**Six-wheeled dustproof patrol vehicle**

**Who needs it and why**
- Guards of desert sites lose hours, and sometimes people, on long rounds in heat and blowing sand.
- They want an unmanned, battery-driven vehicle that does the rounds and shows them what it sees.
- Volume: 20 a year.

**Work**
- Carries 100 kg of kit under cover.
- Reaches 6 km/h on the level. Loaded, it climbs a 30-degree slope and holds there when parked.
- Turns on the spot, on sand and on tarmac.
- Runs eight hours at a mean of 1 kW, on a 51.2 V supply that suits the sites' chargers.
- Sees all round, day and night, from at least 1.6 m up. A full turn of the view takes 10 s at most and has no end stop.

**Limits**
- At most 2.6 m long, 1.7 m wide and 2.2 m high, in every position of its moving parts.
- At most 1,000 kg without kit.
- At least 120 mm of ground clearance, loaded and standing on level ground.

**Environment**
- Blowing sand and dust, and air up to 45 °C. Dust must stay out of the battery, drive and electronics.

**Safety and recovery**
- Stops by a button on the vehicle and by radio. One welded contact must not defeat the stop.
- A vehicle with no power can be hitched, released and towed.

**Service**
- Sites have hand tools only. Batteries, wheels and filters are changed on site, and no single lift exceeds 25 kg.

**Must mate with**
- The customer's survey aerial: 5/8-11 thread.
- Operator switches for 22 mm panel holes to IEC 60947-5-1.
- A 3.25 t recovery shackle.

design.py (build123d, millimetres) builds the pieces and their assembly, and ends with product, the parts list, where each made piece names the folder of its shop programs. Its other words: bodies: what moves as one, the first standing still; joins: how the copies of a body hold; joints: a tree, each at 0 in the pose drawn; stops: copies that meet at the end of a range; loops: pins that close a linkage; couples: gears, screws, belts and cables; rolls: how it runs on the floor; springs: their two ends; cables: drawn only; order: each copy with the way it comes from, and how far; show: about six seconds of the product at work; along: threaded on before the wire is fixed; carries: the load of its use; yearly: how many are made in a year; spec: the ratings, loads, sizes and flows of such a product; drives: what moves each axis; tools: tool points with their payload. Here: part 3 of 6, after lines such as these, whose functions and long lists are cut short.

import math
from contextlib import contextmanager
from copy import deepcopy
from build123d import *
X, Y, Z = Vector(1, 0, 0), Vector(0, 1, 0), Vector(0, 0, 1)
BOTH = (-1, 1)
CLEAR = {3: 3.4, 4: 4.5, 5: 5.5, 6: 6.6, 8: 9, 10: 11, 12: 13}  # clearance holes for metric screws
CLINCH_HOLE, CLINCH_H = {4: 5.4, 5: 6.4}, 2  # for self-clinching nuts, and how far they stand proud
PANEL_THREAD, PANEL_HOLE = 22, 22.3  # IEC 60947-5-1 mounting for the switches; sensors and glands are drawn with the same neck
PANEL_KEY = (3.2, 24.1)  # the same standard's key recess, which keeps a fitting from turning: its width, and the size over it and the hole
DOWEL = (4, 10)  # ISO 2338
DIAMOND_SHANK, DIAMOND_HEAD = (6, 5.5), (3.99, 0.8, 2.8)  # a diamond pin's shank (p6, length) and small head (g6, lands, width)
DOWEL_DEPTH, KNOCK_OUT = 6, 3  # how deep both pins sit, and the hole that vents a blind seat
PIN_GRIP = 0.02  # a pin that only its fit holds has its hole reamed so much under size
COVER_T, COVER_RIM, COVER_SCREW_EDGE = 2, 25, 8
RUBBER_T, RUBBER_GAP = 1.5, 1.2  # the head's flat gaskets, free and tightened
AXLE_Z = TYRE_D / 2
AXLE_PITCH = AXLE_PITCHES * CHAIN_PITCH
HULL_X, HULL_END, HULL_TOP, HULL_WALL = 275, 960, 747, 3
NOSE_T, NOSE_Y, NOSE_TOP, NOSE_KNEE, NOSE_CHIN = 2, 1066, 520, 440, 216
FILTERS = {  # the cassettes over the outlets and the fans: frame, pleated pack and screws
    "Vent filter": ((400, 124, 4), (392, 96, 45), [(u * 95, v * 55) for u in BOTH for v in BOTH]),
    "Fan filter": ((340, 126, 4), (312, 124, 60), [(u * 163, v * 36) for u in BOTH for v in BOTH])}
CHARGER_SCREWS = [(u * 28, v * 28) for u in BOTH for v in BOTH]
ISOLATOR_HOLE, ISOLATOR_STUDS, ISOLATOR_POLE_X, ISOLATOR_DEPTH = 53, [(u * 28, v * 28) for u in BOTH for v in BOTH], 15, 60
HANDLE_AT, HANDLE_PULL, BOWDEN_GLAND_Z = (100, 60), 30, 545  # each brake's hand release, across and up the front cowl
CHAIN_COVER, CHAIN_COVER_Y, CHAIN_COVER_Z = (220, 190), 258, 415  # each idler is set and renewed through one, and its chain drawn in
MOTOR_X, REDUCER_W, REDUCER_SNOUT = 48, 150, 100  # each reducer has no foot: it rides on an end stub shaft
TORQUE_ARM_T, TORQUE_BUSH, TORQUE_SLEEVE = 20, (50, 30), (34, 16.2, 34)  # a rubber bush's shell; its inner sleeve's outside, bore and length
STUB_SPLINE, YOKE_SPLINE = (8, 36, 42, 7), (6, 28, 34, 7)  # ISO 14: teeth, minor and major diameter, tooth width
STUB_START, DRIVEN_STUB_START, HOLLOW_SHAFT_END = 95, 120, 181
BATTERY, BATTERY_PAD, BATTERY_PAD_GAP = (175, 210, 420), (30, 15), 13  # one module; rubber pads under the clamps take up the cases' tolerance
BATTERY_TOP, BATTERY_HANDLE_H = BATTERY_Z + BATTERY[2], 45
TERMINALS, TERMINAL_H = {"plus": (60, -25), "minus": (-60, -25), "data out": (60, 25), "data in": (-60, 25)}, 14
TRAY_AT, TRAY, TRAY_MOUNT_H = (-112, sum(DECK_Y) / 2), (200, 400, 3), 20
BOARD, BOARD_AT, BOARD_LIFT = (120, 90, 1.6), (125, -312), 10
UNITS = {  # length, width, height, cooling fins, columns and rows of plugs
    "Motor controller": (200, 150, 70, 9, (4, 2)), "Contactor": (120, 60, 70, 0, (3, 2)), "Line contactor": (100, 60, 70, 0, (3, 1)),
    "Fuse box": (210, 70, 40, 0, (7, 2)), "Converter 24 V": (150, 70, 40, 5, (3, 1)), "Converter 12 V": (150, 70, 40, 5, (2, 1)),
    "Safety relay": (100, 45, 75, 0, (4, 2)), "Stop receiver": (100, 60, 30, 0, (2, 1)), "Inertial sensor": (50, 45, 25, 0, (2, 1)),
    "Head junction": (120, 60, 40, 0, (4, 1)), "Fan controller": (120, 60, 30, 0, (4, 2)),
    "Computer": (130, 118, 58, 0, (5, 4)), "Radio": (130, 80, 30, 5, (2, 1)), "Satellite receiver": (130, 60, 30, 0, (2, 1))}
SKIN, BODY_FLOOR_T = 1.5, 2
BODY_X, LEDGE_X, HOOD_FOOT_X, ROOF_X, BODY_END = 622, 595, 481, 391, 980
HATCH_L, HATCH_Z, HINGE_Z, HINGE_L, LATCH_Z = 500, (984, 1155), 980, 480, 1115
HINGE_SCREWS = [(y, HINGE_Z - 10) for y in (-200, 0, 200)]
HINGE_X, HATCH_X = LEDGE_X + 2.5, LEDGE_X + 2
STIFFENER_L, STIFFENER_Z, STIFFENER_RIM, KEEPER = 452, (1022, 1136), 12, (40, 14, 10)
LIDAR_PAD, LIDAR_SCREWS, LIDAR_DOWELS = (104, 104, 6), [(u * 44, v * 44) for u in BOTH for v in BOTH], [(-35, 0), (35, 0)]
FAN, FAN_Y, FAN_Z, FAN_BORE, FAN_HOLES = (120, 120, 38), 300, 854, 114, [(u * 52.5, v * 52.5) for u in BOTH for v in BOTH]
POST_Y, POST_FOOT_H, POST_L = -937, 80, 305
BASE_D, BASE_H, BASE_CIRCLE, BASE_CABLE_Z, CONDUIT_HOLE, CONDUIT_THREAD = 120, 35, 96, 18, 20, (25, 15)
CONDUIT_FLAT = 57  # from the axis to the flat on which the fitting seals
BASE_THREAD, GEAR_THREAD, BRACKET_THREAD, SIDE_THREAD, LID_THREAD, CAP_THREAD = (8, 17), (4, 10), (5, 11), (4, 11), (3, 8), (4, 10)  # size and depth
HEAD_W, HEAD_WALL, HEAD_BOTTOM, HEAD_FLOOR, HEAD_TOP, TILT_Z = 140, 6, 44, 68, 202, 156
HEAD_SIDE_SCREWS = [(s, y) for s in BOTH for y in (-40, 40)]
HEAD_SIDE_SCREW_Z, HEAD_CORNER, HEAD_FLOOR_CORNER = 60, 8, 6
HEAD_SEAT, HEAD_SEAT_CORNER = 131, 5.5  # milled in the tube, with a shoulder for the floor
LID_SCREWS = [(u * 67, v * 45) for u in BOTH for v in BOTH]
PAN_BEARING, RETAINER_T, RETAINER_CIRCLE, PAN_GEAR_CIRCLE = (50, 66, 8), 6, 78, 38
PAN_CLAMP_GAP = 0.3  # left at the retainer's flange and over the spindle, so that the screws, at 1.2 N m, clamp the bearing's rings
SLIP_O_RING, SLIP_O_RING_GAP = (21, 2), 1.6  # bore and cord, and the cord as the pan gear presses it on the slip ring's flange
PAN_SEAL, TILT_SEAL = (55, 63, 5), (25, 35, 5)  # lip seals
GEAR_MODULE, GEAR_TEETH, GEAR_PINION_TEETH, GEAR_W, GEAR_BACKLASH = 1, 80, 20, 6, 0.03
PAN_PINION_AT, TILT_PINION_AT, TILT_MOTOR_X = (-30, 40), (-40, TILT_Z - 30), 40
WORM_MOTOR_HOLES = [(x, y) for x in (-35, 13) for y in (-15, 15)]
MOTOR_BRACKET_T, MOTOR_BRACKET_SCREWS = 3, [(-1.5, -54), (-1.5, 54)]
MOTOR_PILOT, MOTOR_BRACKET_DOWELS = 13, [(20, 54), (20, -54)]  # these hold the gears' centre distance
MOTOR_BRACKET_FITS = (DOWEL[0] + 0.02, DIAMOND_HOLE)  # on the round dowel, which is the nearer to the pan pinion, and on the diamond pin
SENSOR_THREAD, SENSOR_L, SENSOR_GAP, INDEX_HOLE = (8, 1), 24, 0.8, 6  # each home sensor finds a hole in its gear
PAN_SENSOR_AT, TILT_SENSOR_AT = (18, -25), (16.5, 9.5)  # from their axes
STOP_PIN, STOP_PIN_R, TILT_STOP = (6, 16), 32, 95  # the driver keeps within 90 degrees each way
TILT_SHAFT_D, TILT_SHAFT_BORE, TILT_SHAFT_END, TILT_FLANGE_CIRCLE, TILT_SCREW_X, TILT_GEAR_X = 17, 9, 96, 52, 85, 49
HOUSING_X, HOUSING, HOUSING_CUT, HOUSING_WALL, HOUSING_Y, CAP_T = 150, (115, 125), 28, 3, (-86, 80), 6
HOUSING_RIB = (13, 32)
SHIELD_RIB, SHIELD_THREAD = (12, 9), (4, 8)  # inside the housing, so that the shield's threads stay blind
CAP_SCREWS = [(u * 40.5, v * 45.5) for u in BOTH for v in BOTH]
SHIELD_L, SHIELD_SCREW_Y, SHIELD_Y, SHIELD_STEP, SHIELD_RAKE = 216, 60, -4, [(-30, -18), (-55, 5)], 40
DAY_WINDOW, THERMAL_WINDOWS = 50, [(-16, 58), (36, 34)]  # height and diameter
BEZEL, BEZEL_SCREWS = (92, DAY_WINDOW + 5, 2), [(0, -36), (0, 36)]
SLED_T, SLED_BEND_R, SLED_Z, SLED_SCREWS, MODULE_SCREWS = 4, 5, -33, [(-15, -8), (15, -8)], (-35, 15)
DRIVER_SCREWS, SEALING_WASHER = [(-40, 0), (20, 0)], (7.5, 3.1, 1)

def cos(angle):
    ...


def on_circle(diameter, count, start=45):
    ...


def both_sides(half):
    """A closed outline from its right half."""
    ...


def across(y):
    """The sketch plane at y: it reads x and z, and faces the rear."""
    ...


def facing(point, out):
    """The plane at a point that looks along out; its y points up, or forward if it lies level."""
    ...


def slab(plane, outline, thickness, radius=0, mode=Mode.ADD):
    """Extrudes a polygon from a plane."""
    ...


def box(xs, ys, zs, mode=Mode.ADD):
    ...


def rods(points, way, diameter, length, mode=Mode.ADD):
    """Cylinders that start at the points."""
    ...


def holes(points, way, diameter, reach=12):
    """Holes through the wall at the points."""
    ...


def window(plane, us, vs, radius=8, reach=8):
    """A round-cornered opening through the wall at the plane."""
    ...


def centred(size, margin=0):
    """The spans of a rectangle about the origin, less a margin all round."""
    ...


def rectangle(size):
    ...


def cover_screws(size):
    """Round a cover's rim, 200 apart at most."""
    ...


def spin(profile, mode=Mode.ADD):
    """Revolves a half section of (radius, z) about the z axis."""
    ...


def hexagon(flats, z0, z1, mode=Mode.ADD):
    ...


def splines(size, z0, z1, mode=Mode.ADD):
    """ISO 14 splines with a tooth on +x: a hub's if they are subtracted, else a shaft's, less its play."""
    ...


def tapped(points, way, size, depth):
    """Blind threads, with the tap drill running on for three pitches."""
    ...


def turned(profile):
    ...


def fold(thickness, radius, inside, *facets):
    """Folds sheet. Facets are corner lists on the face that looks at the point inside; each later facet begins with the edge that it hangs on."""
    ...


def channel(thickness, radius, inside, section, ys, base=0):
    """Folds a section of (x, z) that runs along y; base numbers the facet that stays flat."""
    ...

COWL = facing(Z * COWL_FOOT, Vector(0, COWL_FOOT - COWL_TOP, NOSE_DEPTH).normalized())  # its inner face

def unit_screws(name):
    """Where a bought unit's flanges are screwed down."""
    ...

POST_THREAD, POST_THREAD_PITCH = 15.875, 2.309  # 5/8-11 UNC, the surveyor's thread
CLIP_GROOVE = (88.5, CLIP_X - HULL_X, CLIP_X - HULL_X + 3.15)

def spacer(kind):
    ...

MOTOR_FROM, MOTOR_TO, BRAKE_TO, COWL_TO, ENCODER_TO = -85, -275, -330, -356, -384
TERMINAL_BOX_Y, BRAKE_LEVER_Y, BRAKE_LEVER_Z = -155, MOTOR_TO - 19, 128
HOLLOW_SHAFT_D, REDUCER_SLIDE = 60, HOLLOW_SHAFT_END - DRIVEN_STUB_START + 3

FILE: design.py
def make_torque_bush():  # along z from its middle
    (shell, width), (sleeve, bore, length) = TORQUE_BUSH, TORQUE_SLEEVE
    half = [(bore / 2, length / 2), (sleeve / 2, length / 2), (sleeve / 2, width / 2), (shell / 2 - 0.5, width / 2), (shell / 2 + 0.04, width / 2 - 1.5)]
    return turned([*half, *[(r, -z) for r, z in reversed(half)]])


def make_reducer_shaft():  # along z, with its planet carrier
    with BuildPart() as shaft:
        end = HOLLOW_SHAFT_END - MOTOR_X
        rods([(0, 0, -64)], Z, HOLLOW_SHAFT_D, 64 + end)
        rods([(0, 0, 21)], Z, 140, 20)
        splines(STUB_SPLINE, end - REDUCER_SLIDE, end, Mode.SUBTRACT)
    return shaft.part


def make_motor_stator():
    with BuildPart() as stator:
        slab(across(MOTOR_FROM), both_sides([(65, -65), (65, 65)]), 14, 12)
        rods([(0, MOTOR_FROM, 0)], -Y, 118, MOTOR_FROM - MOTOR_TO)
        with BuildSketch(across(MOTOR_FROM - 35)):  # cooling fins
            with PolarLocations(64, 24):
                Rectangle(16, 3)
        extrude(amount=MOTOR_FROM - 35 - MOTOR_TO)
        box((-35, 35), (TERMINAL_BOX_Y - 35, TERMINAL_BOX_Y + 35), (45, 95))
        rods([(0, MOTOR_FROM - 25, 0)], -Y, 77, MOTOR_FROM - MOTOR_TO - 50, Mode.SUBTRACT)
        rods([(0, MOTOR_FROM, 0)], -Y, 20.1, 200, Mode.SUBTRACT)
    return stator.part


def make_motor_rotor():  # with its pinion, the brake disc and the fan
    with BuildPart() as rotor:
        rods([(0, -45, 0)], -Y, 20, -45 - ENCODER_TO - 8)
        rods([(0, -45, 0)], -Y, 40, 25)
        rods([(0, MOTOR_FROM - 26, 0)], -Y, 76, MOTOR_FROM - MOTOR_TO - 52)
        rods([(0, MOTOR_TO - 0.3, 0)], -Y, 105, 10)
        with BuildSketch(across(BRAKE_TO - 4)):
            Circle(20)
            with PolarLocations(42, 8):
                Rectangle(52, 2)
        extrude(amount=BRAKE_TO - COWL_TO - 8)
    return rotor.part


def make_motor_brake():
    with BuildPart() as brake:
        rods([(0, MOTOR_TO, 0)], -Y, 128, MOTOR_TO - BRAKE_TO)
        rods([(0, MOTOR_TO, 0)], -Y, 108, 10.6, Mode.SUBTRACT)
        rods([(0, MOTOR_TO, 0)], -Y, 30, 60, Mode.SUBTRACT)
        box((-6, 6), (BRAKE_LEVER_Y - 3, BRAKE_LEVER_Y + 3), (60, BRAKE_LEVER_Z + 7))
    return brake.part


def make_motor_cowl():  # leads the fan's air along the fins, and carries the release cable's abutment
    with BuildPart() as hood:
        rods([(0, MOTOR_TO, 0)], -Y, 146, MOTOR_TO - COWL_TO)
        box((-10, 10), (COWL_TO + 8, COWL_TO + 14), (70, BRAKE_LEVER_Z + 10))
        rods([(0, MOTOR_TO, 0)], -Y, 143, MOTOR_TO - COWL_TO - 1.5, Mode.SUBTRACT)
        box((-8, 8), (BRAKE_LEVER_Y - 15, MOTOR_TO), (60, 80), Mode.SUBTRACT)
        holes([(x, COWL_TO, z) for x, z in [(0, 0), *on_circle(100, 9)]], Y, 30, 2)
        holes([(0, COWL_TO + 11, BRAKE_LEVER_Z)], Y, 6.5)
    return hood.part


def make_motor_encoder():
    with BuildPart() as encoder:
        rods([(0, COWL_TO, 0)], -Y, 58, COWL_TO - ENCODER_TO)
        rods([(0, COWL_TO, 0)], -Y, 20.1, COWL_TO - ENCODER_TO - 6, Mode.SUBTRACT)
    return encoder.part


# ---------------------------------------------------------------- Camera head

PAN_BEARING_Z = HEAD_BOTTOM + 1  # the retainer's pilot enters the seat
PAN_BEARING_TOP = PAN_BEARING_Z + PAN_BEARING[2]
SPINDLE_TOP, PAN_GEAR_Z = PAN_BEARING_TOP + 2, PAN_BEARING_TOP + 4
SLIP_RING_TOP = SPINDLE_TOP + 0.1
BASE_OUTSIDE = [(BASE_D / 2 - 1, 0), (BASE_D / 2, 1), (BASE_D / 2, BASE_H - 2), (BASE_D / 2 - 2, BASE_H), (PAN_SEAL[0] / 2, BASE_H),
                (PAN_SEAL[0] / 2, PAN_BEARING_Z - 1), (PAN_SEAL[0] / 2 - 0.5, PAN_BEARING_Z), (PAN_BEARING[0] / 2, PAN_BEARING_Z),
                (PAN_BEARING[0] / 2, SPINDLE_TOP - 0.5), (PAN_BEARING[0] / 2 - 0.5, SPINDLE_TOP)]
BASE_INSIDE = [(14.1, SPINDLE_TOP), (14.1, SPINDLE_TOP - 2), (11.1, SPINDLE_TOP - 2), (11.1, 0)]


def make_pan_base():
    with BuildPart() as base:
        spin(BASE_OUTSIDE + BASE_INSIDE)
        tapped([(x, y, 0) for x, y in on_circle(BASE_CIRCLE, 4)], Z, *BASE_THREAD)
        tapped([(x, y, SPINDLE_TOP) for x, y in on_circle(PAN_GEAR_CIRCLE, 4)], -Z, *GEAR_THREAD)
        rods([(0, 0, BASE_CABLE_Z)], -Y, CONDUIT_HOLE, BASE_D, Mode.SUBTRACT)
        box((-BASE_D, BASE_D), (-BASE_D, -CONDUIT_FLAT), (0, BASE_H), Mode.SUBTRACT)
        tapped([(0, -CONDUIT_FLAT, BASE_CABLE_Z)], Y, *CONDUIT_THREAD)
    return base.part


def involute_teeth(teeth, z):
    """A spur gear GEAR_W wide from z, with a tooth on +x."""
    pitch = GEAR_MODULE * teeth / 2
    base, root, tip = pitch * cos(20), pitch - 1.25 * GEAR_MODULE, pitch + GEAR_MODULE
    involute = lambda r: math.degrees(math.sqrt((r / base) ** 2 - 1) - math.acos(base / r))
    half = lambda r: 90 / teeth - math.degrees(GEAR_BACKLASH / 2 / pitch) + involute(pitch) - involute(max(r, base))
    start = max(root, base)
    point = lambda k, s, r: Vector(r, 0).rotate(Axis.Z, 360 * k / teeth + s * half(r))
    edges = []
    for k in range(teeth):
        for s in BOTH:
            edges.append(Edge.make_three_point_arc(*[point(k, s, r) for r in (start, (start + tip) / 2, tip)]))
            edges += [Edge.make_line(point(k, s, root), point(k, s, start))] if start > root else []
        edges += [Edge.make_line(point(k, -1, tip), point(k, 1, tip)), Edge.make_line(point(k, 1, root), point(k + 1, -1, root))]
    extrude(Face(Wire(edges)).moved(Pos(0, 0, z)), amount=GEAR_W, dir=Z)


PAN_GEAR_HUB = (54, PAN_GEAR_Z - PAN_BEARING_TOP)
PAN_GEAR_BORES = (PAN_BEARING[0] + 0.1, SPINDLE_TOP + PAN_CLAMP_GAP - PAN_BEARING_TOP, 16)  # pilot, its depth, and the way for the leads
PAN_GEAR_RECESS = (SLIP_O_RING[0] + 2 * SLIP_O_RING[1] + 0.4, SLIP_RING_TOP + SLIP_O_RING_GAP - PAN_BEARING_TOP)  # for the O-ring: diameter and depth


def make_pan_gear():
    with BuildPart() as gear:
        involute_teeth(GEAR_TEETH, PAN_GEAR_HUB[1])
        rods([(0, 0, 0)], Z, *PAN_GEAR_HUB)
        rods([(0, 0, 0)], Z, *PAN_GEAR_BORES[:2], Mode.SUBTRACT)
        rods([(0, 0, 0)], Z, *PAN_GEAR_RECESS, Mode.SUBTRACT)
        holes([(0, 0, 0)], Z, PAN_GEAR_BORES[2], 20)
        holes(on_circle(PAN_GEAR_CIRCLE, 4), Z, CLEAR[4], 20)
        holes([PAN_SENSOR_AT], Z, INDEX_HOLE, 20)
    return gear.part


TILT_GEAR_HUB, PINION_HUB, TILT_SEAT = (28, 7), (16, 5.5), TILT_SHAFT_D + 0.03
TILT_GEAR, PINION = (TILT_GEAR_HUB, TILT_SEAT, 4), (PINION_HUB, 8.02, 3)  # hub, bore and set screw


def hub_gear(teeth, hub, bore, screw):
    with BuildPart() as gear:
        involute_teeth(teeth, 0)
        rods([(0, 0, GEAR_W)], Z, *hub)
        holes([(0, 0, 0)], Z, bore, 20)
        rods([(0, 0, GEAR_W + hub[1] / 2)], X, screw, hub[0], Mode.SUBTRACT)
    return gear.part


TILT_INDEX_AT = (TILT_SENSOR_AT[1], -TILT_SENSOR_AT[0])  # the gear's x points up

def make_tilt_gear():
    with BuildPart() as gear:
        add(hub_gear(GEAR_TEETH, *TILT_GEAR))
        holes([(STOP_PIN_R, 0)], Z, STOP_PIN[0] - PIN_GRIP)
        holes([TILT_INDEX_AT], Z, INDEX_HOLE)
    return gear.part


def make_pinion():
    return hub_gear(GEAR_PINION_TEETH, *PINION)


HEAD_INSIDE = HEAD_W / 2 - HEAD_WALL
FLOOR_BORES = (61, 86, PAN_BEARING_TOP + 2)  # through, round the gear, and the height of that pocket's floor
HEAD_FLOOR_HALF, PINION_POCKET, SCREW_RELIEF = HEAD_SEAT / 2 - 0.04, 28, (9, 3)
DIAMOND_SEAT = DOWEL_DEPTH - 0.2  # to the drill's cone, on which the pin stops
PAN_MOTOR_SCREWS = [(PAN_PINION_AT[0] + v, PAN_PINION_AT[1] + u) for u, v in WORM_MOTOR_HOLES]
SCREW_RELIEFS = [p for p in PAN_MOTOR_SCREWS if math.hypot(*p) > 40]


def make_head_floor():
    with BuildPart() as floor:
        w = HEAD_FLOOR_HALF
        slab(Plane.XY.offset(HEAD_BOTTOM), both_sides([(w, -w), (w, w)]), HEAD_FLOOR - HEAD_BOTTOM, HEAD_FLOOR_CORNER)
        chamfer(floor.edges().group_by(Axis.Z)[-1], 0.5)
        rods([(0, 0, HEAD_BOTTOM)], Z, PAN_BEARING[1], PAN_BEARING_TOP - HEAD_BOTTOM, Mode.SUBTRACT)
        for point, diameter in zip(MOTOR_BRACKET_DOWELS, (DOWEL[0] - PIN_GRIP, KNOCK_OUT)):
            holes([(*point, HEAD_FLOOR)], Z, diameter, 30)
        rods([(*MOTOR_BRACKET_DOWELS[1], HEAD_FLOOR)], -Z, DIAMOND_SHANK[0], DIAMOND_SEAT, Mode.SUBTRACT)
        with Locations((*MOTOR_BRACKET_DOWELS[1], HEAD_FLOOR - DIAMOND_SEAT)):
            CounterSinkHole(KNOCK_OUT / 2, DIAMOND_SHANK[0] / 2, KNOCK_OUT, 118)
        rods([(0, 0, HEAD_BOTTOM)], Z, FLOOR_BORES[0], 30, Mode.SUBTRACT)
        rods([(0, 0, FLOOR_BORES[2])], Z, FLOOR_BORES[1], 30, Mode.SUBTRACT)
        rods([(*PAN_PINION_AT, FLOOR_BORES[2])], Z, PINION_POCKET, 30, Mode.SUBTRACT)
        rods([(x, y, HEAD_FLOOR) for x, y in SCREW_RELIEFS], -Z, *SCREW_RELIEF, Mode.SUBTRACT)
        holes([(x, y, HEAD_BOTTOM) for x, y in on_circle(RETAINER_CIRCLE, 4, 0)], Z, 4, 30)
        tapped([(x, y, HEAD_FLOOR) for x, y in MOTOR_BRACKET_SCREWS], -Z, *BRACKET_THREAD)
        for s, y in HEAD_SIDE_SCREWS:
            tapped([(s * w, y, HEAD_SIDE_SCREW_Z)], X * -s, *SIDE_THREAD)
    return floor.part


RETAINER_FLANGE, RETAINER_TOP = RETAINER_T - PAN_CLAMP_GAP, RETAINER_T + PAN_BEARING_Z - HEAD_BOTTOM
RETAINER_OUTSIDE = [(45.5, 0), (46, 0.5), (46, RETAINER_FLANGE), (PAN_BEARING[1] / 2 - 0.03, RETAINER_FLANGE), (PAN_BEARING[1] / 2 - 0.03, RETAINER_TOP - 0.3),
                    (PAN_BEARING[1] / 2 - 0.33, RETAINER_TOP)]
RETAINER_INSIDE = [(FLOOR_BORES[0] / 2, RETAINER_TOP), (FLOOR_BORES[0] / 2, PAN_SEAL[2]), (PAN_SEAL[1] / 2, PAN_SEAL[2]), (PAN_SEAL[1] / 2, 0.5),
                   (PAN_SEAL[1] / 2 + 0.5, 0)]


def make_bearing_retainer():  # carries the pan seal
    with BuildPart() as ring:
        spin(RETAINER_OUTSIDE + RETAINER_INSIDE)
        holes(on_circle(RETAINER_CIRCLE, 4, 0), Z, CLEAR[4])
    return ring.part


TILT_FLANGE_SPIGOT, TILT_FLANGE_T = 42, 6
TILT_FLANGE_SCREWS = on_circle(TILT_FLANGE_CIRCLE, 4)


def make_head_shell():
    with BuildPart() as shell:
        with BuildSketch(Plane.XY.offset(HEAD_BOTTOM)):
            RectangleRounded(HEAD_W, HEAD_W, HEAD_CORNER)
            RectangleRounded(2 * HEAD_INSIDE, 2 * HEAD_INSIDE, HEAD_CORNER - HEAD_WALL, mode=Mode.SUBTRACT)
        extrude(amount=HEAD_TOP - HEAD_BOTTOM)
        slab(Plane.XY.offset(HEAD_BOTTOM), rectangle((HEAD_SEAT, HEAD_SEAT)), HEAD_FLOOR - HEAD_BOTTOM, HEAD_SEAT_CORNER, Mode.SUBTRACT)
        holes([(0, 0, TILT_Z)], X, TILT_FLANGE_SPIGOT, HEAD_W)
        holes([(0, y, TILT_Z + z) for y, z in TILT_FLANGE_SCREWS], X, 4, HEAD_W)
        holes([(s * HEAD_W / 2, y, HEAD_SIDE_SCREW_Z) for s, y in HEAD_SIDE_SCREWS], X, CLEAR[4])
        tapped([(x, y, HEAD_TOP) for x, y in LID_SCREWS], -Z, *LID_THREAD)
    return shell.part


LID_T, LID_Z = 4, HEAD_TOP + RUBBER_GAP


def make_head_lid():
    with BuildPart() as lid:
        w = HEAD_W / 2 + 3
        slab(Plane.XY, both_sides([(w, -w), (w, w)]), LID_T, 10)
        holes(LID_SCREWS + DRIVER_SCREWS, Z, CLEAR[3])
    return lid.part


def make_lid_gasket():
    with BuildPart() as gasket:
        w = HEAD_W / 2 + 2
        slab(Plane.XY, both_sides([(w, -w), (w, w)]), RUBBER_T, 9)
        window(Plane.XY, *centred((HEAD_W, HEAD_W), HEAD_WALL + 2), 3)
        holes(LID_SCREWS, Z, CLEAR[3])
    return gasket.part


TILT_MOTOR_SCREWS = [(TILT_PINION_AT[0] - u, TILT_PINION_AT[1] + v) for u, v in WORM_MOTOR_HOLES]


def make_motor_bracket():  # the tilt gear's pin lands on the upright's shoulders
    with BuildPart() as bracket:
        z, shoulder = HEAD_FLOOR + MOTOR_BRACKET_T, TILT_Z + STOP_PIN_R * cos(TILT_STOP) - STOP_PIN[0] / 2
        channel(MOTOR_BRACKET_T, 3, (0, 0, 200), [(-54, z), (TILT_MOTOR_X, z), (TILT_MOTOR_X, shoulder)], (2 - HEAD_INSIDE, HEAD_INSIDE - 2))
        rods([(TILT_MOTOR_X, 0, TILT_Z)], X, 2 * STOP_PIN_R - STOP_PIN[0] - 3, MOTOR_BRACKET_T)
        holes([(TILT_MOTOR_X, 0, TILT_Z)], X, TILT_SHAFT_D + 3)
        holes([(0, 0, z)], Z, 18)
        holes([(*PAN_PINION_AT, z)], Z, MOTOR_PILOT)
        holes([(x, y, z) for x, y in PAN_MOTOR_SCREWS], Z, CLEAR[4])
        holes([(x, y, z) for x, y in MOTOR_BRACKET_SCREWS], Z, CLEAR[5])
        for point, diameter in zip(MOTOR_BRACKET_DOWELS, MOTOR_BRACKET_FITS):
            holes([(*point, z)], Z, diameter)
        holes([(*PAN_SENSOR_AT, z)], Z, SENSOR_THREAD[0])
        holes([(TILT_MOTOR_X, *TILT_PINION_AT)], X, MOTOR_PILOT)
        holes([(TILT_MOTOR_X, y, z) for y, z in TILT_MOTOR_SCREWS], X, CLEAR[4])
        holes([(TILT_MOTOR_X, TILT_SENSOR_AT[0], TILT_Z + TILT_SENSOR_AT[1])], X, SENSOR_THREAD[0])
    return bracket.part


TILT_BEARING = (TILT_SHAFT_D, 35, 10)  # 6003-2RS
TILT_FLANGE_ENDS, TILT_BOSS = (-8, 8.5), 42
TILT_SEAL_Z = TILT_FLANGE_ENDS[1] - TILT_SEAL[2]
TILT_FLANGE_OUTSIDE = [(TILT_FLANGE_SPIGOT / 2 - 0.5, TILT_FLANGE_ENDS[0]), (TILT_FLANGE_SPIGOT / 2 - 0.02, TILT_FLANGE_ENDS[0] + 0.5),
                       (TILT_FLANGE_SPIGOT / 2 - 0.02, 0), (31.5, 0), (32, 0.5), (32, TILT_FLANGE_T - 0.5), (31.5, TILT_FLANGE_T),
                       (TILT_BOSS / 2, TILT_FLANGE_T), (TILT_BOSS / 2, TILT_FLANGE_ENDS[1])]
TILT_FLANGE_INSIDE = [(18, TILT_FLANGE_ENDS[1]), (TILT_BEARING[1] / 2, TILT_FLANGE_ENDS[1] - 0.5), (TILT_BEARING[1] / 2, TILT_SEAL_Z - TILT_BEARING[2]),
                      (15, TILT_SEAL_Z - TILT_BEARING[2]), (15, TILT_FLANGE_ENDS[0])]


def make_tilt_flange():
    with BuildPart() as flange:
        spin(TILT_FLANGE_OUTSIDE + TILT_FLANGE_INSIDE)
        holes(TILT_FLANGE_SCREWS, Z, CLEAR[4])
    return flange.part


TILT_GEAR_SCREW_X = TILT_GEAR_X + GEAR_W + TILT_GEAR_HUB[1] / 2
TILT_FLATS, TILT_FLAT = (-TILT_SCREW_X, TILT_GEAR_SCREW_X, TILT_SCREW_X), (8, 1)  # width and depth
TILT_LEAD_SLOT = (40, 8)


def make_tilt_shaft():
    with BuildPart() as shaft:
        Cylinder(TILT_SHAFT_D / 2, 2 * TILT_SHAFT_END)
        chamfer(shaft.edges().filter_by(GeomType.CIRCLE), 0.5)
        holes([(0, 0, 0)], Z, TILT_SHAFT_BORE, 100)
        for z in TILT_FLATS:
            box((TILT_SHAFT_D / 2 - TILT_FLAT[1], 10), (-10, 10), (z - TILT_FLAT[0] / 2, z + TILT_FLAT[0] / 2), Mode.SUBTRACT)
        with BuildSketch(Plane.YZ):  # the leads go in here
            SlotOverall(*TILT_LEAD_SLOT, rotation=90)
        extrude(amount=10, mode=Mode.SUBTRACT)
    return shaft.part


def make_tilt_spacer():
    return spacer("tilt")


def octagon(inset=0, cut=HOUSING_CUT):
    x, z = HOUSING[0] / 2 - inset, HOUSING[1] / 2 - inset
    return both_sides([(x - cut, -z), (x, cut - z), (x, z - cut), (x - cut, z)])


HOUSING_OUTLINE = octagon()
HOUSING_OUTLINE[6:6] = [(-HOUSING[0] / 2 - x, s * HOUSING_RIB[1] / 2) for x, s in ((0, 1), (HOUSING_RIB[0], 1), (HOUSING_RIB[0], -1), (0, -1))]
HOUSING_BORE = octagon(HOUSING_WALL, HOUSING_CUT + 6)
for k, s in ((8, -1), (4, 1)):
    HOUSING_BORE[k:k] = [(u * s * SHIELD_RIB[0] / 2, s * (HOUSING[1] / 2 - HOUSING_WALL - h * SHIELD_RIB[1])) for u, h in ((1, 0), (1, 1), (-1, 1), (-1, 0))]
CAP_Y = (HOUSING_Y[0] - RUBBER_GAP, HOUSING_Y[1] + RUBBER_GAP)
SHIELD_SCREWS = [SHIELD_Y + s * SHIELD_SCREW_Y for s in BOTH]


def make_camera_housing():
    """An extrusion along y; its rib, on -x, takes the tilt shaft. Turned over, it is the other side's."""
    with BuildPart() as housing:
        length = HOUSING_Y[1] - HOUSING_Y[0]
        slab(across(HOUSING_Y[1]), HOUSING_OUTLINE, length)
        slab(across(HOUSING_Y[1]), HOUSING_BORE, length, mode=Mode.SUBTRACT)
        holes([(-HOUSING[0] / 2, 0, 0)], X, TILT_SEAT, 20)
        holes([(TILT_SCREW_X - HOUSING_X, 0, 0)], Z, 5, 20)
        for s in BOTH:
            tapped([(0, y, s * HOUSING[1] / 2) for y in SHIELD_SCREWS], Z * -s, *SHIELD_THREAD)
        for y, way in zip(HOUSING_Y, (Y, -Y)):
            tapped([(x, y, z) for x, z in CAP_SCREWS], way, *CAP_THREAD)
    return housing.part


def make_cap_gasket():
    with BuildPart() as gasket:
        slab(Plane.XY, octagon(), RUBBER_T, 3)
        slab(Plane.XY, octagon(HOUSING_WALL + 2, HOUSING_CUT + 6), RUBBER_T, 3, Mode.SUBTRACT)
        holes(CAP_SCREWS, Z, CLEAR[4])
    return gasket.part


def cap():
    slab(Plane.XY, octagon(), CAP_T, 3)
    holes(CAP_SCREWS, Z, CLEAR[4])


def make_day_camera_front():
    with BuildPart() as front:
        cap()
        holes([(0, 0)], Z, DAY_WINDOW)
        holes(BEZEL_SCREWS, Z, 4)
    return front.part


def make_window_bezel():
    with BuildPart() as bezel:
        add(plain_ring(*BEZEL))
        holes(BEZEL_SCREWS, Z, CLEAR[4])
    return bezel.part


def make_thermal_camera_front():
    with BuildPart() as front:
        cap()
        for height, diameter in THERMAL_WINDOWS:
            holes([(0, height)], Z, diameter)
    return front.part


def make_camera_back():
    with BuildPart() as back:
        cap()
        holes(SLED_SCREWS, Z, 4)
    return back.part


def make_camera_sled():
    with BuildPart() as sled:
        z, y = SLED_Z + SLED_T, CAP_Y[1] - SLED_T
        fold(SLED_T, SLED_BEND_R, (0, 0, 100), [(-28, -48, z), (28, -48, z), (28, y, z), (-28, y, z)], [(-28, y, z), (28, y, z), (28, y, 2), (-28, y, 2)])
        holes([(x, y, z) for x, z in SLED_SCREWS], Y, CLEAR[4])
        holes([(0, y, SLED_Z) for y in MODULE_SCREWS], Z, CLEAR[4])
    return sled.part


def sunshield(s):
    """The day camera's for s = -1, the thermal camera's for 1. The outer flank steps up at the front and is raked at the tail."""
    with BuildPart() as shield:
        x, z, end = HOUSING[0] / 2 + 3, HOUSING[1] / 2, SHIELD_L / 2
        top, low = x - HOUSING_CUT, SHIELD_STEP[0][1]
        section = [(-x, HOUSING_RIB[1] / 2 + 3), (-x, z - HOUSING_CUT), (-top, z), (top, z), (x, z - HOUSING_CUT), (x, low)]
        channel(SKIN, 1.5, (0, 0, 0), [(s * u, v) for u, v in section], (-end, end), 2)
        for cut in ([*SHIELD_STEP, (-end, SHIELD_STEP[1][1]), (-end, low)], [(end - SHIELD_RAKE, low), (end, low), (end, low + SHIELD_RAKE)]):
            slab(Plane.YZ.offset(s * x - 4), cut, 8, mode=Mode.SUBTRACT)
        holes([(0, v * SHIELD_SCREW_Y, z) for v in BOTH], Z, CLEAR[4])
    return shield.part


def make_sunshield():
    return sunshield(-1)


def make_thermal_sunshield():
    return sunshield(1)


def window_cell(diameter):
    """A window in its cell: the cell, glued into the front's hole, and its glass."""
    r = diameter / 2
    return (turned([(r - 3, -CAP_T), (r - 0.1, -CAP_T), (r - 0.1, 0), (r + 2, 0), (r + 2, 3), (r - 3, 3)]), turned([(0, -2), (r - 3, -2), (r - 3, 1), (0, 1)]))


def camera_module(lenses):
    with BuildPart() as module:
        box((-25, 25), (-45, 60), (SLED_Z + SLED_T, max(z + d / 2 - 4 for z, d in lenses)))
        for z, diameter in lenses:
            rods([(0, -49, z)], -Y, diameter - 10, -49 - HOUSING_Y[0] - 2)
            rods([(0, -45, z)], -Y, 22, 4)
        rods([(0, y, SLED_Z + SLED_T) for y in MODULE_SCREWS], Z, 4, 8, Mode.SUBTRACT)
    return module.part


def make_worm_motor():  # 58 x 40 worm gear motor; its mounting face is z = 0
    with BuildPart() as motor:
        slab(Plane.XY.offset(-33), [(-40, -20), (18, -20), (18, 20), (-40, 20)], 33, 4)
        rods([(-40, 0, -16.5)], -X, 31.5, 60)
        rods([(0, 0, 0)], Z, MOTOR_PILOT - 0.03, 3)
        holes([(0, 0, 0)], Z, 8.05, 25)
        rods([(x, y, 0) for x, y in WORM_MOTOR_HOLES], -Z, 4, 6, Mode.SUBTRACT)
    return motor.part


def make_worm_motor_shaft():
    with BuildPart() as shaft:
        rods([(0, 0, -24.9)], Z, 8, 39.9)
        box((3, 5), (-5, 5), (3, 16), Mode.SUBTRACT)
    return shaft.part


def make_home_sensor():  # it looks along -z
    r = SENSOR_THREAD[0] / 2
    return turned([(0, 0), (r - 0.5, 0), (r, 0.5), (r, SENSOR_L), (0, SENSOR_L)])


def make_slip_ring_stator():
    z = BASE_CABLE_Z + 10
    return turned([(0, z), (11, z), (11, SPINDLE_TOP - 2), (14, SPINDLE_TOP - 2), (14, SLIP_RING_TOP), (4.05, SLIP_RING_TOP), (4.05, SPINDLE_TOP - 3),
                   (7.05, SPINDLE_TOP - 3), (7.05, z + 3), (0, z + 3)])


def make_slip_ring_rotor():
    z, top = BASE_CABLE_Z + 13.05, HEAD_FLOOR + MOTOR_BRACKET_T
    return turned([(0, z), (7, z), (7, SPINDLE_TOP - 3.05), (4, SPINDLE_TOP - 3.05), (4, top), (0, top)])


def make_head_driver():  # hangs under the lid
    with BuildPart() as driver:
        box((-50, 30), (-35, 35), (-9.6, -8))
        rods([(x, y, 0) for x, y in DRIVER_SCREWS], -Z, 6, 8)
        rods([(x, y, 0) for x, y in DRIVER_SCREWS], -Z, 3, 7, Mode.SUBTRACT)
        box((-45, 25), (22, 32), (-19, -9.6))
        box((-45, 25), (-32, -22), (-19, -9.6))
        box((-20, 0), (-10, 10), (-13, -9.6))
    return driver.part


# ---------------------------------------------------------------- Standard parts and bought fittings

HEADS = {"ISO4762": {3: (5.5, 3), 4: (7, 4), 5: (8.5, 5), 6: (10, 6), 8: (13, 8), 10: (16, 10), 12: (18, 12), 16: (24, 16)},
         "ISO7380": {3: (5.7, 1.65), 4: (7.6, 2.2), 5: (9.5, 2.75), 6: (10.5, 3.3)}}
NUTS = {5: (8, 4.7), 10: (16, 8.4), 12: (18, 10.8), 16: (24, 14.8)}


def screw(standard, size, length):
    with BuildPart() as piece:
        r, tip = size / 2, min(0.6, size * 0.12)
        shank = [(0, -length), (r - tip, -length), (r, tip - length), (r, 0)]
        if standard == "ISO4026":
            spin([*shank, (0, 0)])
            hexagon(r, -r * 0.8, 0, Mode.SUBTRACT)
        else:
            head, height = HEADS[standard][size]
            crown = [(head / 2, 0.9 * height), (head * 0.45, height)] if standard == "ISO4762" else [(head / 2, 0.15 * height), (head * 0.45, 0.4 * height),
                                                                                                     (head * 0.34, 0.77 * height), (head * 0.22, height)]
            spin([*shank, (head / 2, 0), *crown, (0, height)])
            hexagon(size * (0.8 if standard == "ISO4762" else 0.6), 0.45 * height, height, Mode.SUBTRACT)
    return piece.part


def nut(size, flats, height, collar=0):
    with BuildPart() as piece:
        hexagon(flats, 0, height)
        if collar:
            spin([(0, height), (flats * 0.47, height), (flats * 0.4, height + collar), (0, height + collar)])
        holes([(0, 0, 0)], Z, size, 30)
    return piece.part


def plain_ring(outside, bore, width):
    return turned([(bore / 2, 0), (outside / 2, 0), (outside / 2, width), (bore / 2, width)])


def dowel(diameter, length):
    r, edge = diameter / 2, diameter / 10
    return turned([(0, 0), (r - edge, 0), (r, edge), (r, length - edge), (r - edge, length), (0, length)])


def make_diamond_pin():  # its head bears on two lands, at +y and -y, and is relieved along x
    (seat, root), (diameter, land, width), length, edge = DIAMOND_SHANK, DIAMOND_HEAD, DOWEL[1], DOWEL[0] / 10
    shank, r, y = seat / 2 + 0.01, diameter / 2, math.sqrt(diameter ** 2 - land ** 2) / 2
    with BuildPart() as locator:
        spin([(0, 0), (shank - edge, 0), (shank, edge), (shank, root), (r, root), (r, length - edge), (r - edge, length), (0, length)])
        for s in BOTH:
            relief = [(width / 2, 0), (land / 2, y), (diameter, diameter), (diameter, -diameter), (land / 2, -y)]
            slab(Plane.XY.offset(root), [(s * u, v) for u, v in relief], length - root, mode=Mode.SUBTRACT)
    return locator.part


def o_ring(bore, cord):
    with BuildPart() as ring:
        Torus((bore + cord) / 2, cord / 2)
    return ring.part


def lip_seal(shaft, bore, width):
    return plain_ring(bore + 0.04, shaft, width)


def bearing_rings(bore, outside, width):
    """The inner and the outer ring of a sealed bearing; the seals lie a little deep."""
    split_at, rim = bore / 2 + (outside - bore) * 0.16, outside / 2 - (outside - bore) * 0.11
    outer = [(split_at + 0.05, 0.3), (rim, 0.3), (rim, 0), (outside / 2, 0), (outside / 2, width), (rim, width), (rim, width - 0.3),
             (split_at + 0.05, width - 0.3)]
    return plain_ring(2 * split_at, bore, width), turned(outer)


def spherical_rings(bore, outside, width):
    """The inner ring of a spherical roller bearing, with its rollers and seals, and the outer ring in whose raceway they swivel."""
    raceway, shoulder = outside / 2 - (outside - bore) * 0.1, bore / 2 + (outside - bore) * 0.16
    with BuildPart() as inner:
        spin([(bore / 2, 0), (shoulder, 0), (shoulder, 0.5), (outside / 2, 0.5), (outside / 2, width - 0.5), (shoulder, width - 0.5), (shoulder, width),
              (bore / 2, width)])
        with Locations(Z * (width / 2)):
            Sphere(raceway - 0.08, mode=Mode.INTERSECT)
    with BuildPart() as outer:
        add(plain_ring(outside, bore, width))
        with Locations(Z * (width / 2)):
            Sphere(raceway, mode=Mode.SUBTRACT)
    return inner.part, outer.part


INTERNAL_CIRCLIP_T = 3  # ring thickness
INTERNAL_CIRCLIP_LUG = 8.6  # height of the lugs, across the ring
INTERNAL_CIRCLIP_B = 7.2  # ring's width opposite the gap
INTERNAL_CIRCLIP_HOLE = 3.5  # plier holes
INTERNAL_CIRCLIP_GROOVE = CLIP_GROOVE[0]  # groove diameter
INTERNAL_CIRCLIP_GAP = 11.2  # gap between the lugs, fitted


def make_internal_circlip_ring():
    outer = INTERNAL_CIRCLIP_GROOVE / 2  # it presses on the groove's floor
    reach, across = outer - INTERNAL_CIRCLIP_LUG + INTERNAL_CIRCLIP_HOLE, INTERNAL_CIRCLIP_GAP / 2 + INTERNAL_CIRCLIP_HOLE  # a plier hole from the middle of the ring, and of the gap
    turn = math.asin(across / reach)
    with BuildPart() as ring:
        with BuildSketch() as flat:
            Circle(outer + INTERNAL_CIRCLIP_B)
            with Locations((0, -0.2 * INTERNAL_CIRCLIP_B)):
                Circle(outer - 0.8 * INTERNAL_CIRCLIP_B, mode=Mode.SUBTRACT)  # off centre: the ring thins towards its lugs
            with Locations(Location((0, 0, 0), (0, 0, math.degrees(turn)))):
                with Locations((-INTERNAL_CIRCLIP_GAP / 4, -outer)):
                    Rectangle(2 * INTERNAL_CIRCLIP_HOLE + INTERNAL_CIRCLIP_GAP / 2, 2 * INTERNAL_CIRCLIP_LUG)
            mirror(about=Plane.YZ)
            Circle(outer, mode=Mode.INTERSECT)
            Rectangle(INTERNAL_CIRCLIP_GAP, 2 * outer, align=(Align.CENTER, Align.MAX), mode=Mode.SUBTRACT)
            fillet(flat.vertices(), 0.2 * INTERNAL_CIRCLIP_B)
            with Locations(*[(side * across, -reach * math.cos(turn)) for side in (-1, 1)]):
                Circle(INTERNAL_CIRCLIP_HOLE / 2, mode=Mode.SUBTRACT)  # for the pliers
        extrude(amount=INTERNAL_CIRCLIP_T)
    return ring.part


def shaft_circlip(groove, thickness, width, lug, hole):
    inner, gap = groove / 2, 1.8 * hole
    beside = gap / 2 + hole  # from the middle to a plier hole
    with BuildPart() as ring:
        with BuildSketch() as flat:
            with Locations((0, 0.2 * width)):
                Circle(inner + 0.8 * width)  # off centre: the ring thins towards its lugs
            with Locations(*[(s * beside, -0.6 * inner) for s in BOTH]):
                Rectangle(2 * hole, inner + lug, align=(Align.CENTER, Align.MAX))
            Circle(inner + lug, mode=Mode.INTERSECT)
            Circle(inner, mode=Mode.SUBTRACT)
            Rectangle(gap, inner + 2 * lug, align=(Align.CENTER, Align.MAX), mode=Mode.SUBTRACT)
            fillet(flat.vertices(), 0.15 * width)
            with Locations(*[(s * beside, -math.sqrt((inner + lug - hole) ** 2 - beside ** 2)) for s in BOTH]):
                Circle(hole / 2, mode=Mode.SUBTRACT)
        extrude(amount=thickness)
    return ring.part


def make_lock_nut():
    with BuildPart() as ring:
        spin([(15, 0), (19, 0), (22.5, 2), (22.5, 7), (15, 7)])
        with PolarLocations(22.5, 4):
            Box(4, 5, 20, mode=Mode.SUBTRACT)
    return ring.part


def make_battery():  # one module
    with BuildPart() as battery:
        top = BATTERY[2]
        slab(Plane.XY, rectangle(BATTERY), top, 10)
        rods([(*place, top) for place in TERMINALS.values()], Z, 24, TERMINAL_H)
        box((-8, 8), (-60, 60), (top, top + BATTERY_HANDLE_H))
        window(Plane.YZ, (-48, 48), (top + 3, top + BATTERY_HANDLE_H - 12), 8, 10)
    return battery.part


def make_battery_pad():
    with BuildPart() as pad:
        rods([(0, 0, 0)], Z, *BATTERY_PAD)
    return pad.part


def unit_plugs(name):
    length, width, height, _, (columns, rows) = UNITS[name]
    return [Vector(((k + 0.5) / columns - 0.5) * length, ((row + 0.5) / rows - 0.5) * width, height + 10) for row in range(rows) for k in range(columns)]


def electronic_unit(name):
    length, width, height, fins, (columns, rows) = UNITS[name]
    with BuildPart() as unit:
        slab(Plane.XY, both_sides([(length / 2 + 14, -width / 2), (length / 2 + 14, width / 2)]), 3, 4)
        slab(Plane.XY, both_sides([(length / 2, -width / 2), (length / 2, width / 2)]), height, 4)
        for y in [((k + 0.5) / fins - 0.5) * (width - 8) for k in range(fins)]:
            if all(abs(y - place.Y) > 14 for place in unit_plugs(name)):
                box((-length, length), (y - 3, y + 3), (height - 12, height), Mode.SUBTRACT)
        rods(unit_plugs(name), -Z, min(28, length / columns - 6, width / rows - 6), 10)
        holes(unit_screws(name), Z, CLEAR[5], 4)
    return unit.part


def fitting(profile=None, block=None, bore=0, thread=PANEL_THREAD, behind=24, keyed=False):
    """A unit for a round panel hole: its threaded neck points to -z; outside stands a turned profile, a block (width, height, depth), or both.
    Every block has a key on its neck."""
    with BuildPart() as piece:
        rods([(0, 0, 0)], -Z, thread, 12)
        rods([(0, 0, -12)], -Z, thread - 3, behind - 12)
        if block or keyed:
            slab(Plane.XY.offset(-1.4), both_sides([(PANEL_KEY[0] / 2 - 0.1, y) for y in (0, PANEL_KEY[1] - PANEL_HOLE / 2 - 0.2)]), 1.4)
        if block:
            slab(Plane.XY, rectangle(block), block[2], 3)
        if profile:
            spin([(0, 0), *profile, (0, profile[-1][1])])
        if bore:
            holes([(0, 0, 0)], Z, bore, 60)
    return piece.part


FLANGE_T = 5  # of the isolator, the charging socket and the lidar


def make_isolator():  # z = 0 is the cowl's inside
    with BuildPart() as isolator:
        slab(Plane.XY.offset(-FLANGE_T), rectangle((70, 70)), FLANGE_T, 6)
        spin([(0, -42), (28, -42), (28, 0), (26, 0), (26, 16), (16, 20), (16, 36), (0, 36)])
        rods([(s * ISOLATOR_POLE_X, 0, 0) for s in BOTH], -Z, 20, ISOLATOR_DEPTH)  # M10 studs under boots
        holes(ISOLATOR_STUDS, Z, CLEAR[5], 6)
    return isolator.part


def make_lidar():
    with BuildPart() as lidar:
        slab(Plane.XY, rectangle(LIDAR_PAD), FLANGE_T, 6)
        spin([(0, -24), (9, -24), (9, 0), (43, 0), (43, 18), (40, 20), (40, 58), (43, 60), (43, 76), (39, 80), (0, 80)])
        holes(LIDAR_SCREWS, Z, CLEAR[5], 6)
        holes(LIDAR_DOWELS, Z, DOWEL[0] + 0.05, 6)
    return lidar.part


def make_charging_socket():
    with BuildPart() as socket:
        slab(Plane.XY, both_sides([(36, -36), (36, 36)]), FLANGE_T, 6)
        spin([(0, -30), (22, -30), (22, 0), (30, 0), (30, 30), (33, 30), (33, 38), (28, 43), (0, 43)])
        box((-14, 14), (26, 40), (24, 42))  # the lid's hinge
        holes(CHARGER_SCREWS, Z, CLEAR[4], 6)
    return socket.part


def make_fan():
    with BuildPart() as fan:
        slab(Plane.XY, rectangle(FAN), FAN[2], 4)
        holes([(0, 0, 0)], Z, FAN_BORE + 1, 40)
        rods([(0, 0, 0)], Z, 55, FAN[2] - 2)
        for way in (X, Y):
            rods([way * -59 + Z * 2.5], way, 4, 118)
        with PolarLocations(39, 7):
            with Locations((0, 0, 21)):
                Box(32, 26, 2, rotation=(40, 0, 0))
        holes(FAN_HOLES, Z, 4, 40)
    return fan.part


def dust_filter(name):
    frame, pack, points = FILTERS[name]
    with BuildPart() as cassette:
        slab(Plane.XY, rectangle(frame), frame[2], 5)
        slab(Plane.XY, rectangle(pack), pack[2], 4)
        box(*centred(pack[:2], 4), (0, pack[2] / 3), Mode.SUBTRACT)  # the air spreads here
        holes(points, Z, CLEAR[4], 5)
    return cassette.part


HANDLE_DEPTH, HANDLE_PISTON = 24, (-20, -15)  # the piston holds the cable's nipple


def make_release_guide():
    with BuildPart() as guide:
        add(fitting([(14.5, 0), (14.5, 18)], behind=HANDLE_DEPTH, keyed=True))
        floor, roof = HANDLE_PISTON[0], HANDLE_PISTON[1] + HANDLE_PULL
        spin([(0, floor), (6.1, floor), (6.1, roof), (4.1, roof), (4.1, 18), (0, 18)], Mode.SUBTRACT)
    return guide.part


def make_release_handle():
    with BuildPart() as handle:
        low, high = HANDLE_PISTON
        spin([(0, low), (6, low), (6, high), (4, high), (4, 40), (0, 40)])
        rods([(-35, 0, 44)], X, 16, 70)
    return handle.part


STOP_TRAVEL = 5


def make_stop_button():
    with BuildPart() as button:
        add(fitting([(14.5, 0), (14.5, 11)], behind=45, keyed=True))
        spin([(0, 6 - STOP_TRAVEL), (10.5, 6 - STOP_TRAVEL), (10.5, 9), (8.6, 9), (8.6, 11), (0, 11)], Mode.SUBTRACT)
    return button.part


def make_stop_button_head():
    return turned([(0, 6), (10.4, 6), (10.4, 9), (8.5, 9), (8.5, 18), (17, 20), (17, 29), (12, 33), (0, 34)])


def hinge_leaf(turn):
    """One leaf of the piano hinge, about its axis along y: -1 hangs on the locker, 1 rises behind the hatch."""
    with BuildPart() as leaf:
        x = LEDGE_X - HINGE_X + (turn > 0)
        box((x, x + 1), (-HINGE_L / 2, HINGE_L / 2), (turn * 2.8, turn * 16))
        for k in range(turn > 0, 12, 2):
            y = -HINGE_L / 2 + k * HINGE_L / 12
            rods([(0, y + 0.2, 0)], Y, 4.8, HINGE_L / 12 - 0.4)
            box((x, x + 1), (y + 0.2, y + HINGE_L / 12 - 0.2), (0, turn * 2.8))
        if turn > 0:
            holes([(0, 0, 0)], Y, 2.1, HINGE_L)
        else:
            rods([(0, 0.2 - HINGE_L / 2, 0)], Y, 2, HINGE_L - 0.4)
            holes([(0, y, z - HINGE_Z) for y, z in HINGE_SCREWS], X, CLEAR[4])
    return leaf.part


LATCH_GRIP, CAM_T = HATCH_X - LEDGE_X + 2 * SKIN + KEEPER[2], 3


def make_latch_spindle():  # z = 0 is the hatch's outside
    with BuildPart() as spindle:
        spin([(0, -LATCH_GRIP), (4, -LATCH_GRIP), (4, 6.05), (11, 6.05), (11, 10), (0, 10)])
        box((-1, 1), (-7, 7), (7.5, 10), Mode.SUBTRACT)  # for a key or a coin
        box((-2.8, 2.8), (-2.8, 2.8), (0.2 - LATCH_GRIP - CAM_T, -LATCH_GRIP))
        rods([(0, 0, -LATCH_GRIP - CAM_T)], Z, 3, 9, Mode.SUBTRACT)
    return spindle.part


def make_latch_cam():
    with BuildPart() as cam:
        box((-8, 8), (-8, 20), (-LATCH_GRIP - CAM_T, -LATCH_GRIP))
        slab(across(32), both_sides([(11, -LATCH_GRIP - CAM_T), (11, -LATCH_GRIP - 2), (4, -LATCH_GRIP)]), 14)  # the ramps draw the hatch onto its seal
        box((-2.85, 2.85), (-2.85, 2.85), (-LATCH_GRIP - CAM_T, -LATCH_GRIP), Mode.SUBTRACT)
    return cam.part


MOUNT_STUD, STANDOFF_STUD = 10, 6


def make_rubber_mount():
    return turned([(0, -MOUNT_STUD), (3, -MOUNT_STUD), (3, 0), (12.5, 0), (12.5, TRAY_MOUNT_H), (3, TRAY_MOUNT_H), (3, TRAY_MOUNT_H - 8),
                   (0, TRAY_MOUNT_H - 8)])


def make_board_standoff():
    with BuildPart() as standoff:
        hexagon(5.5, 0, BOARD_LIFT)
        rods([(0, 0, 0)], -Z, 3, STANDOFF_STUD)
        rods([(0, 0, BOARD_LIFT)], -Z, 3, 7, Mode.SUBTRACT)
    return standoff.part


def make_drain_plug():
    with BuildPart() as plug:
        spin([(0, -12), (8, -12), (8, 0), (10.5, 0), (10.5, 3), (0, 3)])
        hexagon(8, -4.5, 3, Mode.SUBTRACT)
    return plug.part


def make_satellite_aerial():
    with BuildPart() as aerial:
        spin([(0, 18), (POST_THREAD / 2, 18), (POST_THREAD / 2, 0), (16, 0), (20, 3), (58, 5), (65, 10), (65, 20), (58, 28), (30, 34), (0, 35)])
        rods([(-32, 0, 6)], -Z, 13, 50)  # socket and plug
    return aerial.part


def make_aerial_post():
    stud = POST_THREAD / 2
    return turned([(0, -15), (stud, -15), (stud, 0), (10.5, 0), (10.5, POST_L), (stud, POST_L), (stud, POST_L + 15), (0, POST_L + 15)])


# ---------------------------------------------------------------- Where each copy lies, and the order in which it goes in

PLACES, BODIES, JOINS, STEPS = {}, {"hull": []}, [], [[]]
JOINTS, LOOPS, COUPLES, STOPS, SPRINGS, WHEELS, DRIVES = [], [], [], [], [], [], []


def at(origin=(0, 0, 0), z=Z, x=None):
    return Location(Plane(origin, x_dir=x, z_dir=z) if x else Plane(origin, z_dir=z))


def turned_round(s, origin=(0, 0, 0)):
    """Upright at the origin: as drawn for s = 1, turned half round for s = -1."""
    return at(origin, Z, X * s)


def way_in(way):
    """A vector from its place outward, a list of such moves, or a word for what is closed in place."""
    if isinstance(way, str):
        return {"in_place": way}
    first, *more = way if isinstance(way, list) else [way]
    return {"path": way} if more else {"from": first.normalized(), "travel": round(first.length, 1)}


def copy(piece, place, body):
    PLACES.setdefault(piece, []).append(place)
    BODIES.setdefault(body, []).append(name := f"{piece}-{len(PLACES[piece])}")
    return name


def put(piece, place, way, body="hull", to=(), by="weld"):
    """One copy in a step of its own, joined to the copies in to."""
    name = copy(piece, place, body)
    STEPS[-1].append({"put": [name], **(way_in(way) if STEPS[-1] else {})})
    JOINS.extend([name, other, by] for other in ([to] if isinstance(to, str) else to))
    return name

def put_all(parts, way):
    """Several copies, each (piece, place, body), in one step."""
    names = [copy(*part) for part in parts]
    STEPS[-1].append({"put": names, **(way_in(way) if STEPS[-1] else {})})
    return names


def screws(piece, points, out, body="hull", approach=()):
    """Screws whose heads bear at the points and look along out."""
    return put_all([(piece, at(p, out), body) for p in points], [out * (float(piece.rpartition("x")[2]) + 5), *approach])


def washers(piece, points, out, body="hull", approach=()):
    return put_all([(piece, at(p, out), body) for p in points], [out * 30, *approach])


def bolt(length, point, out, grip, body, size=12):
    """A pivot bolt with its lock nut."""
    screws(f"Screw M{size}x{length}", [point], out, body)
    put(f"Lock nut M{size}", at(point - out * grip, -out), out * (grip - length - 2), body)


def mount(piece, point, out, wall, body="hull", nut_piece="Panel nut", rider=None, approach=(), beyond=()):
    """A fitting through a round panel hole, with its nut behind; approach is the rest of the nut's way, beyond the rest of the fitting's."""
    place = Location(facing(point, out))
    names = put_all([(piece, place, body)] + ([(rider[0], place, rider[1])] if rider else []), [out * 50, *beyond])
    put(nut_piece, place * Pos(0, 0, -wall) * Rot(180, 0, 0), [out * -45, *approach], body)
    return names


@contextmanager
def group(name, way):
    """What is put inside is built aside, and then comes in as one."""
    STEPS.append([])
    yield
    steps = STEPS.pop()
    STEPS[-1] += [{"group": name, "steps": steps}, {"put": [f"@{name}"], **(way_in(way) if STEPS[-1] else {})}]


def hinge(name, on, point, axis, **more):
    JOINTS.append({"name": name, "type": "hinge", "on": on, "moves": name, "at": point, "axis": axis, **more})


def drive(joint, by, ratio, rated, peak, rpm, efficiency):
    # The wheel motors have spring brakes; the head's "brake" is its self-locking worm
    DRIVES.append({"joint": joint, "by": by, "rated": round(rated * ratio * efficiency, 1), "peak": round(peak * ratio * efficiency, 1),
                   "speed": round(rpm * 6 / ratio), "brake": True})


def pin(first, second, point, axis):
    LOOPS.append({"between": [first, second], "at": point, "axis": axis})


class Corner:
    """One wheel station. Its own x points outboard, and its y from the axle toward the vehicle's middle."""

    def __init__(self, side, axle):
        self.side, self.axle = side, axle
        self.name = f"{('rear', 'middle', 'front')[axle + 1]} {'left' if side < 0 else 'right'}"
        self.out, self.along = X * side, Y * (-1 if axle > 0 else 1)
        self.driven, self.sprockets = axle == side, {}

    def point(self, x, y=0, z=AXLE_Z):
        return self.out * x + Y * (self.axle * AXLE_PITCH) + self.along * y + Z * z

    def on_axle(self, x):
        return at(self.point(x), self.out, Z)

    def upright(self, *point):
        return at(self.point(*point), Z, self.out)


CORNERS = [Corner(side, axle) for side in BOTH for axle in (-1, 0, 1)]
LIFT = Z * 900


def on_cowl(place, lift=0, offset=(0, 0)):
    """A point on the rear cowl's inner face, or so far outside it."""
    return COWL.from_local_coords(Vector(*place, lift) + Vector(offset)) - Y * NOSE_Y


def release_handle(s):
    """Where it sits on the front cowl, and the way that it pulls."""
    x, y, z = on_cowl((s * HANDLE_AT[0], HANDLE_AT[1]), NOSE_T)
    return Vector(x, -y, z), COWL.z_dir.rotate(Axis.Z, 180)


def clinch_nuts(size, points, way, to):
    for name in put_all([(f"Clinch nut M{size}", at(p, way), "hull") for p in points], way * 20):
        JOINS.append([name, to, "press"])


def dowels(points, to, body="hull"):
    """A round dowel locates; a diamond pin, relieved along the line between the two, clocks."""
    first, second = points
    for name in put_all([("Dowel", at(first), body), ("Diamond pin", at(second, Z, first - second), body)], Z * 20):
        JOINS.append([name, to, "press"])


def cover_nuts(plane, size, to):
    clinch_nuts(5, [plane.from_local_coords(p) for p in cover_screws(size)], plane.z_dir, to)


def fit_cover(piece, plane, size, wall, way):
    out = plane.z_dir
    put(f"{piece} seal", Location(plane), out * 20, to=wall, by="glue")
    put(piece, Location(plane.offset(CLINCH_H)), way)
    screws("Button screw M5x8", [plane.from_local_coords((*p, CLINCH_H + COVER_T)) for p in cover_screws(size)], out)


def fit_filter(piece, point, out, way):
    seat, (frame, _, points) = facing(point, out), FILTERS[piece]
    put(piece, Location(seat), [out * 3, way])
    screws("Screw M4x10", [seat.from_local_coords((*p, frame[2])) for p in points], out, approach=[out * 150])


def chain_covers(s):
    return [Plane((s * HULL_X, v * CHAIN_COVER_Y, CHAIN_COVER_Z), x_dir=Y, z_dir=X * s) for v in BOTH]
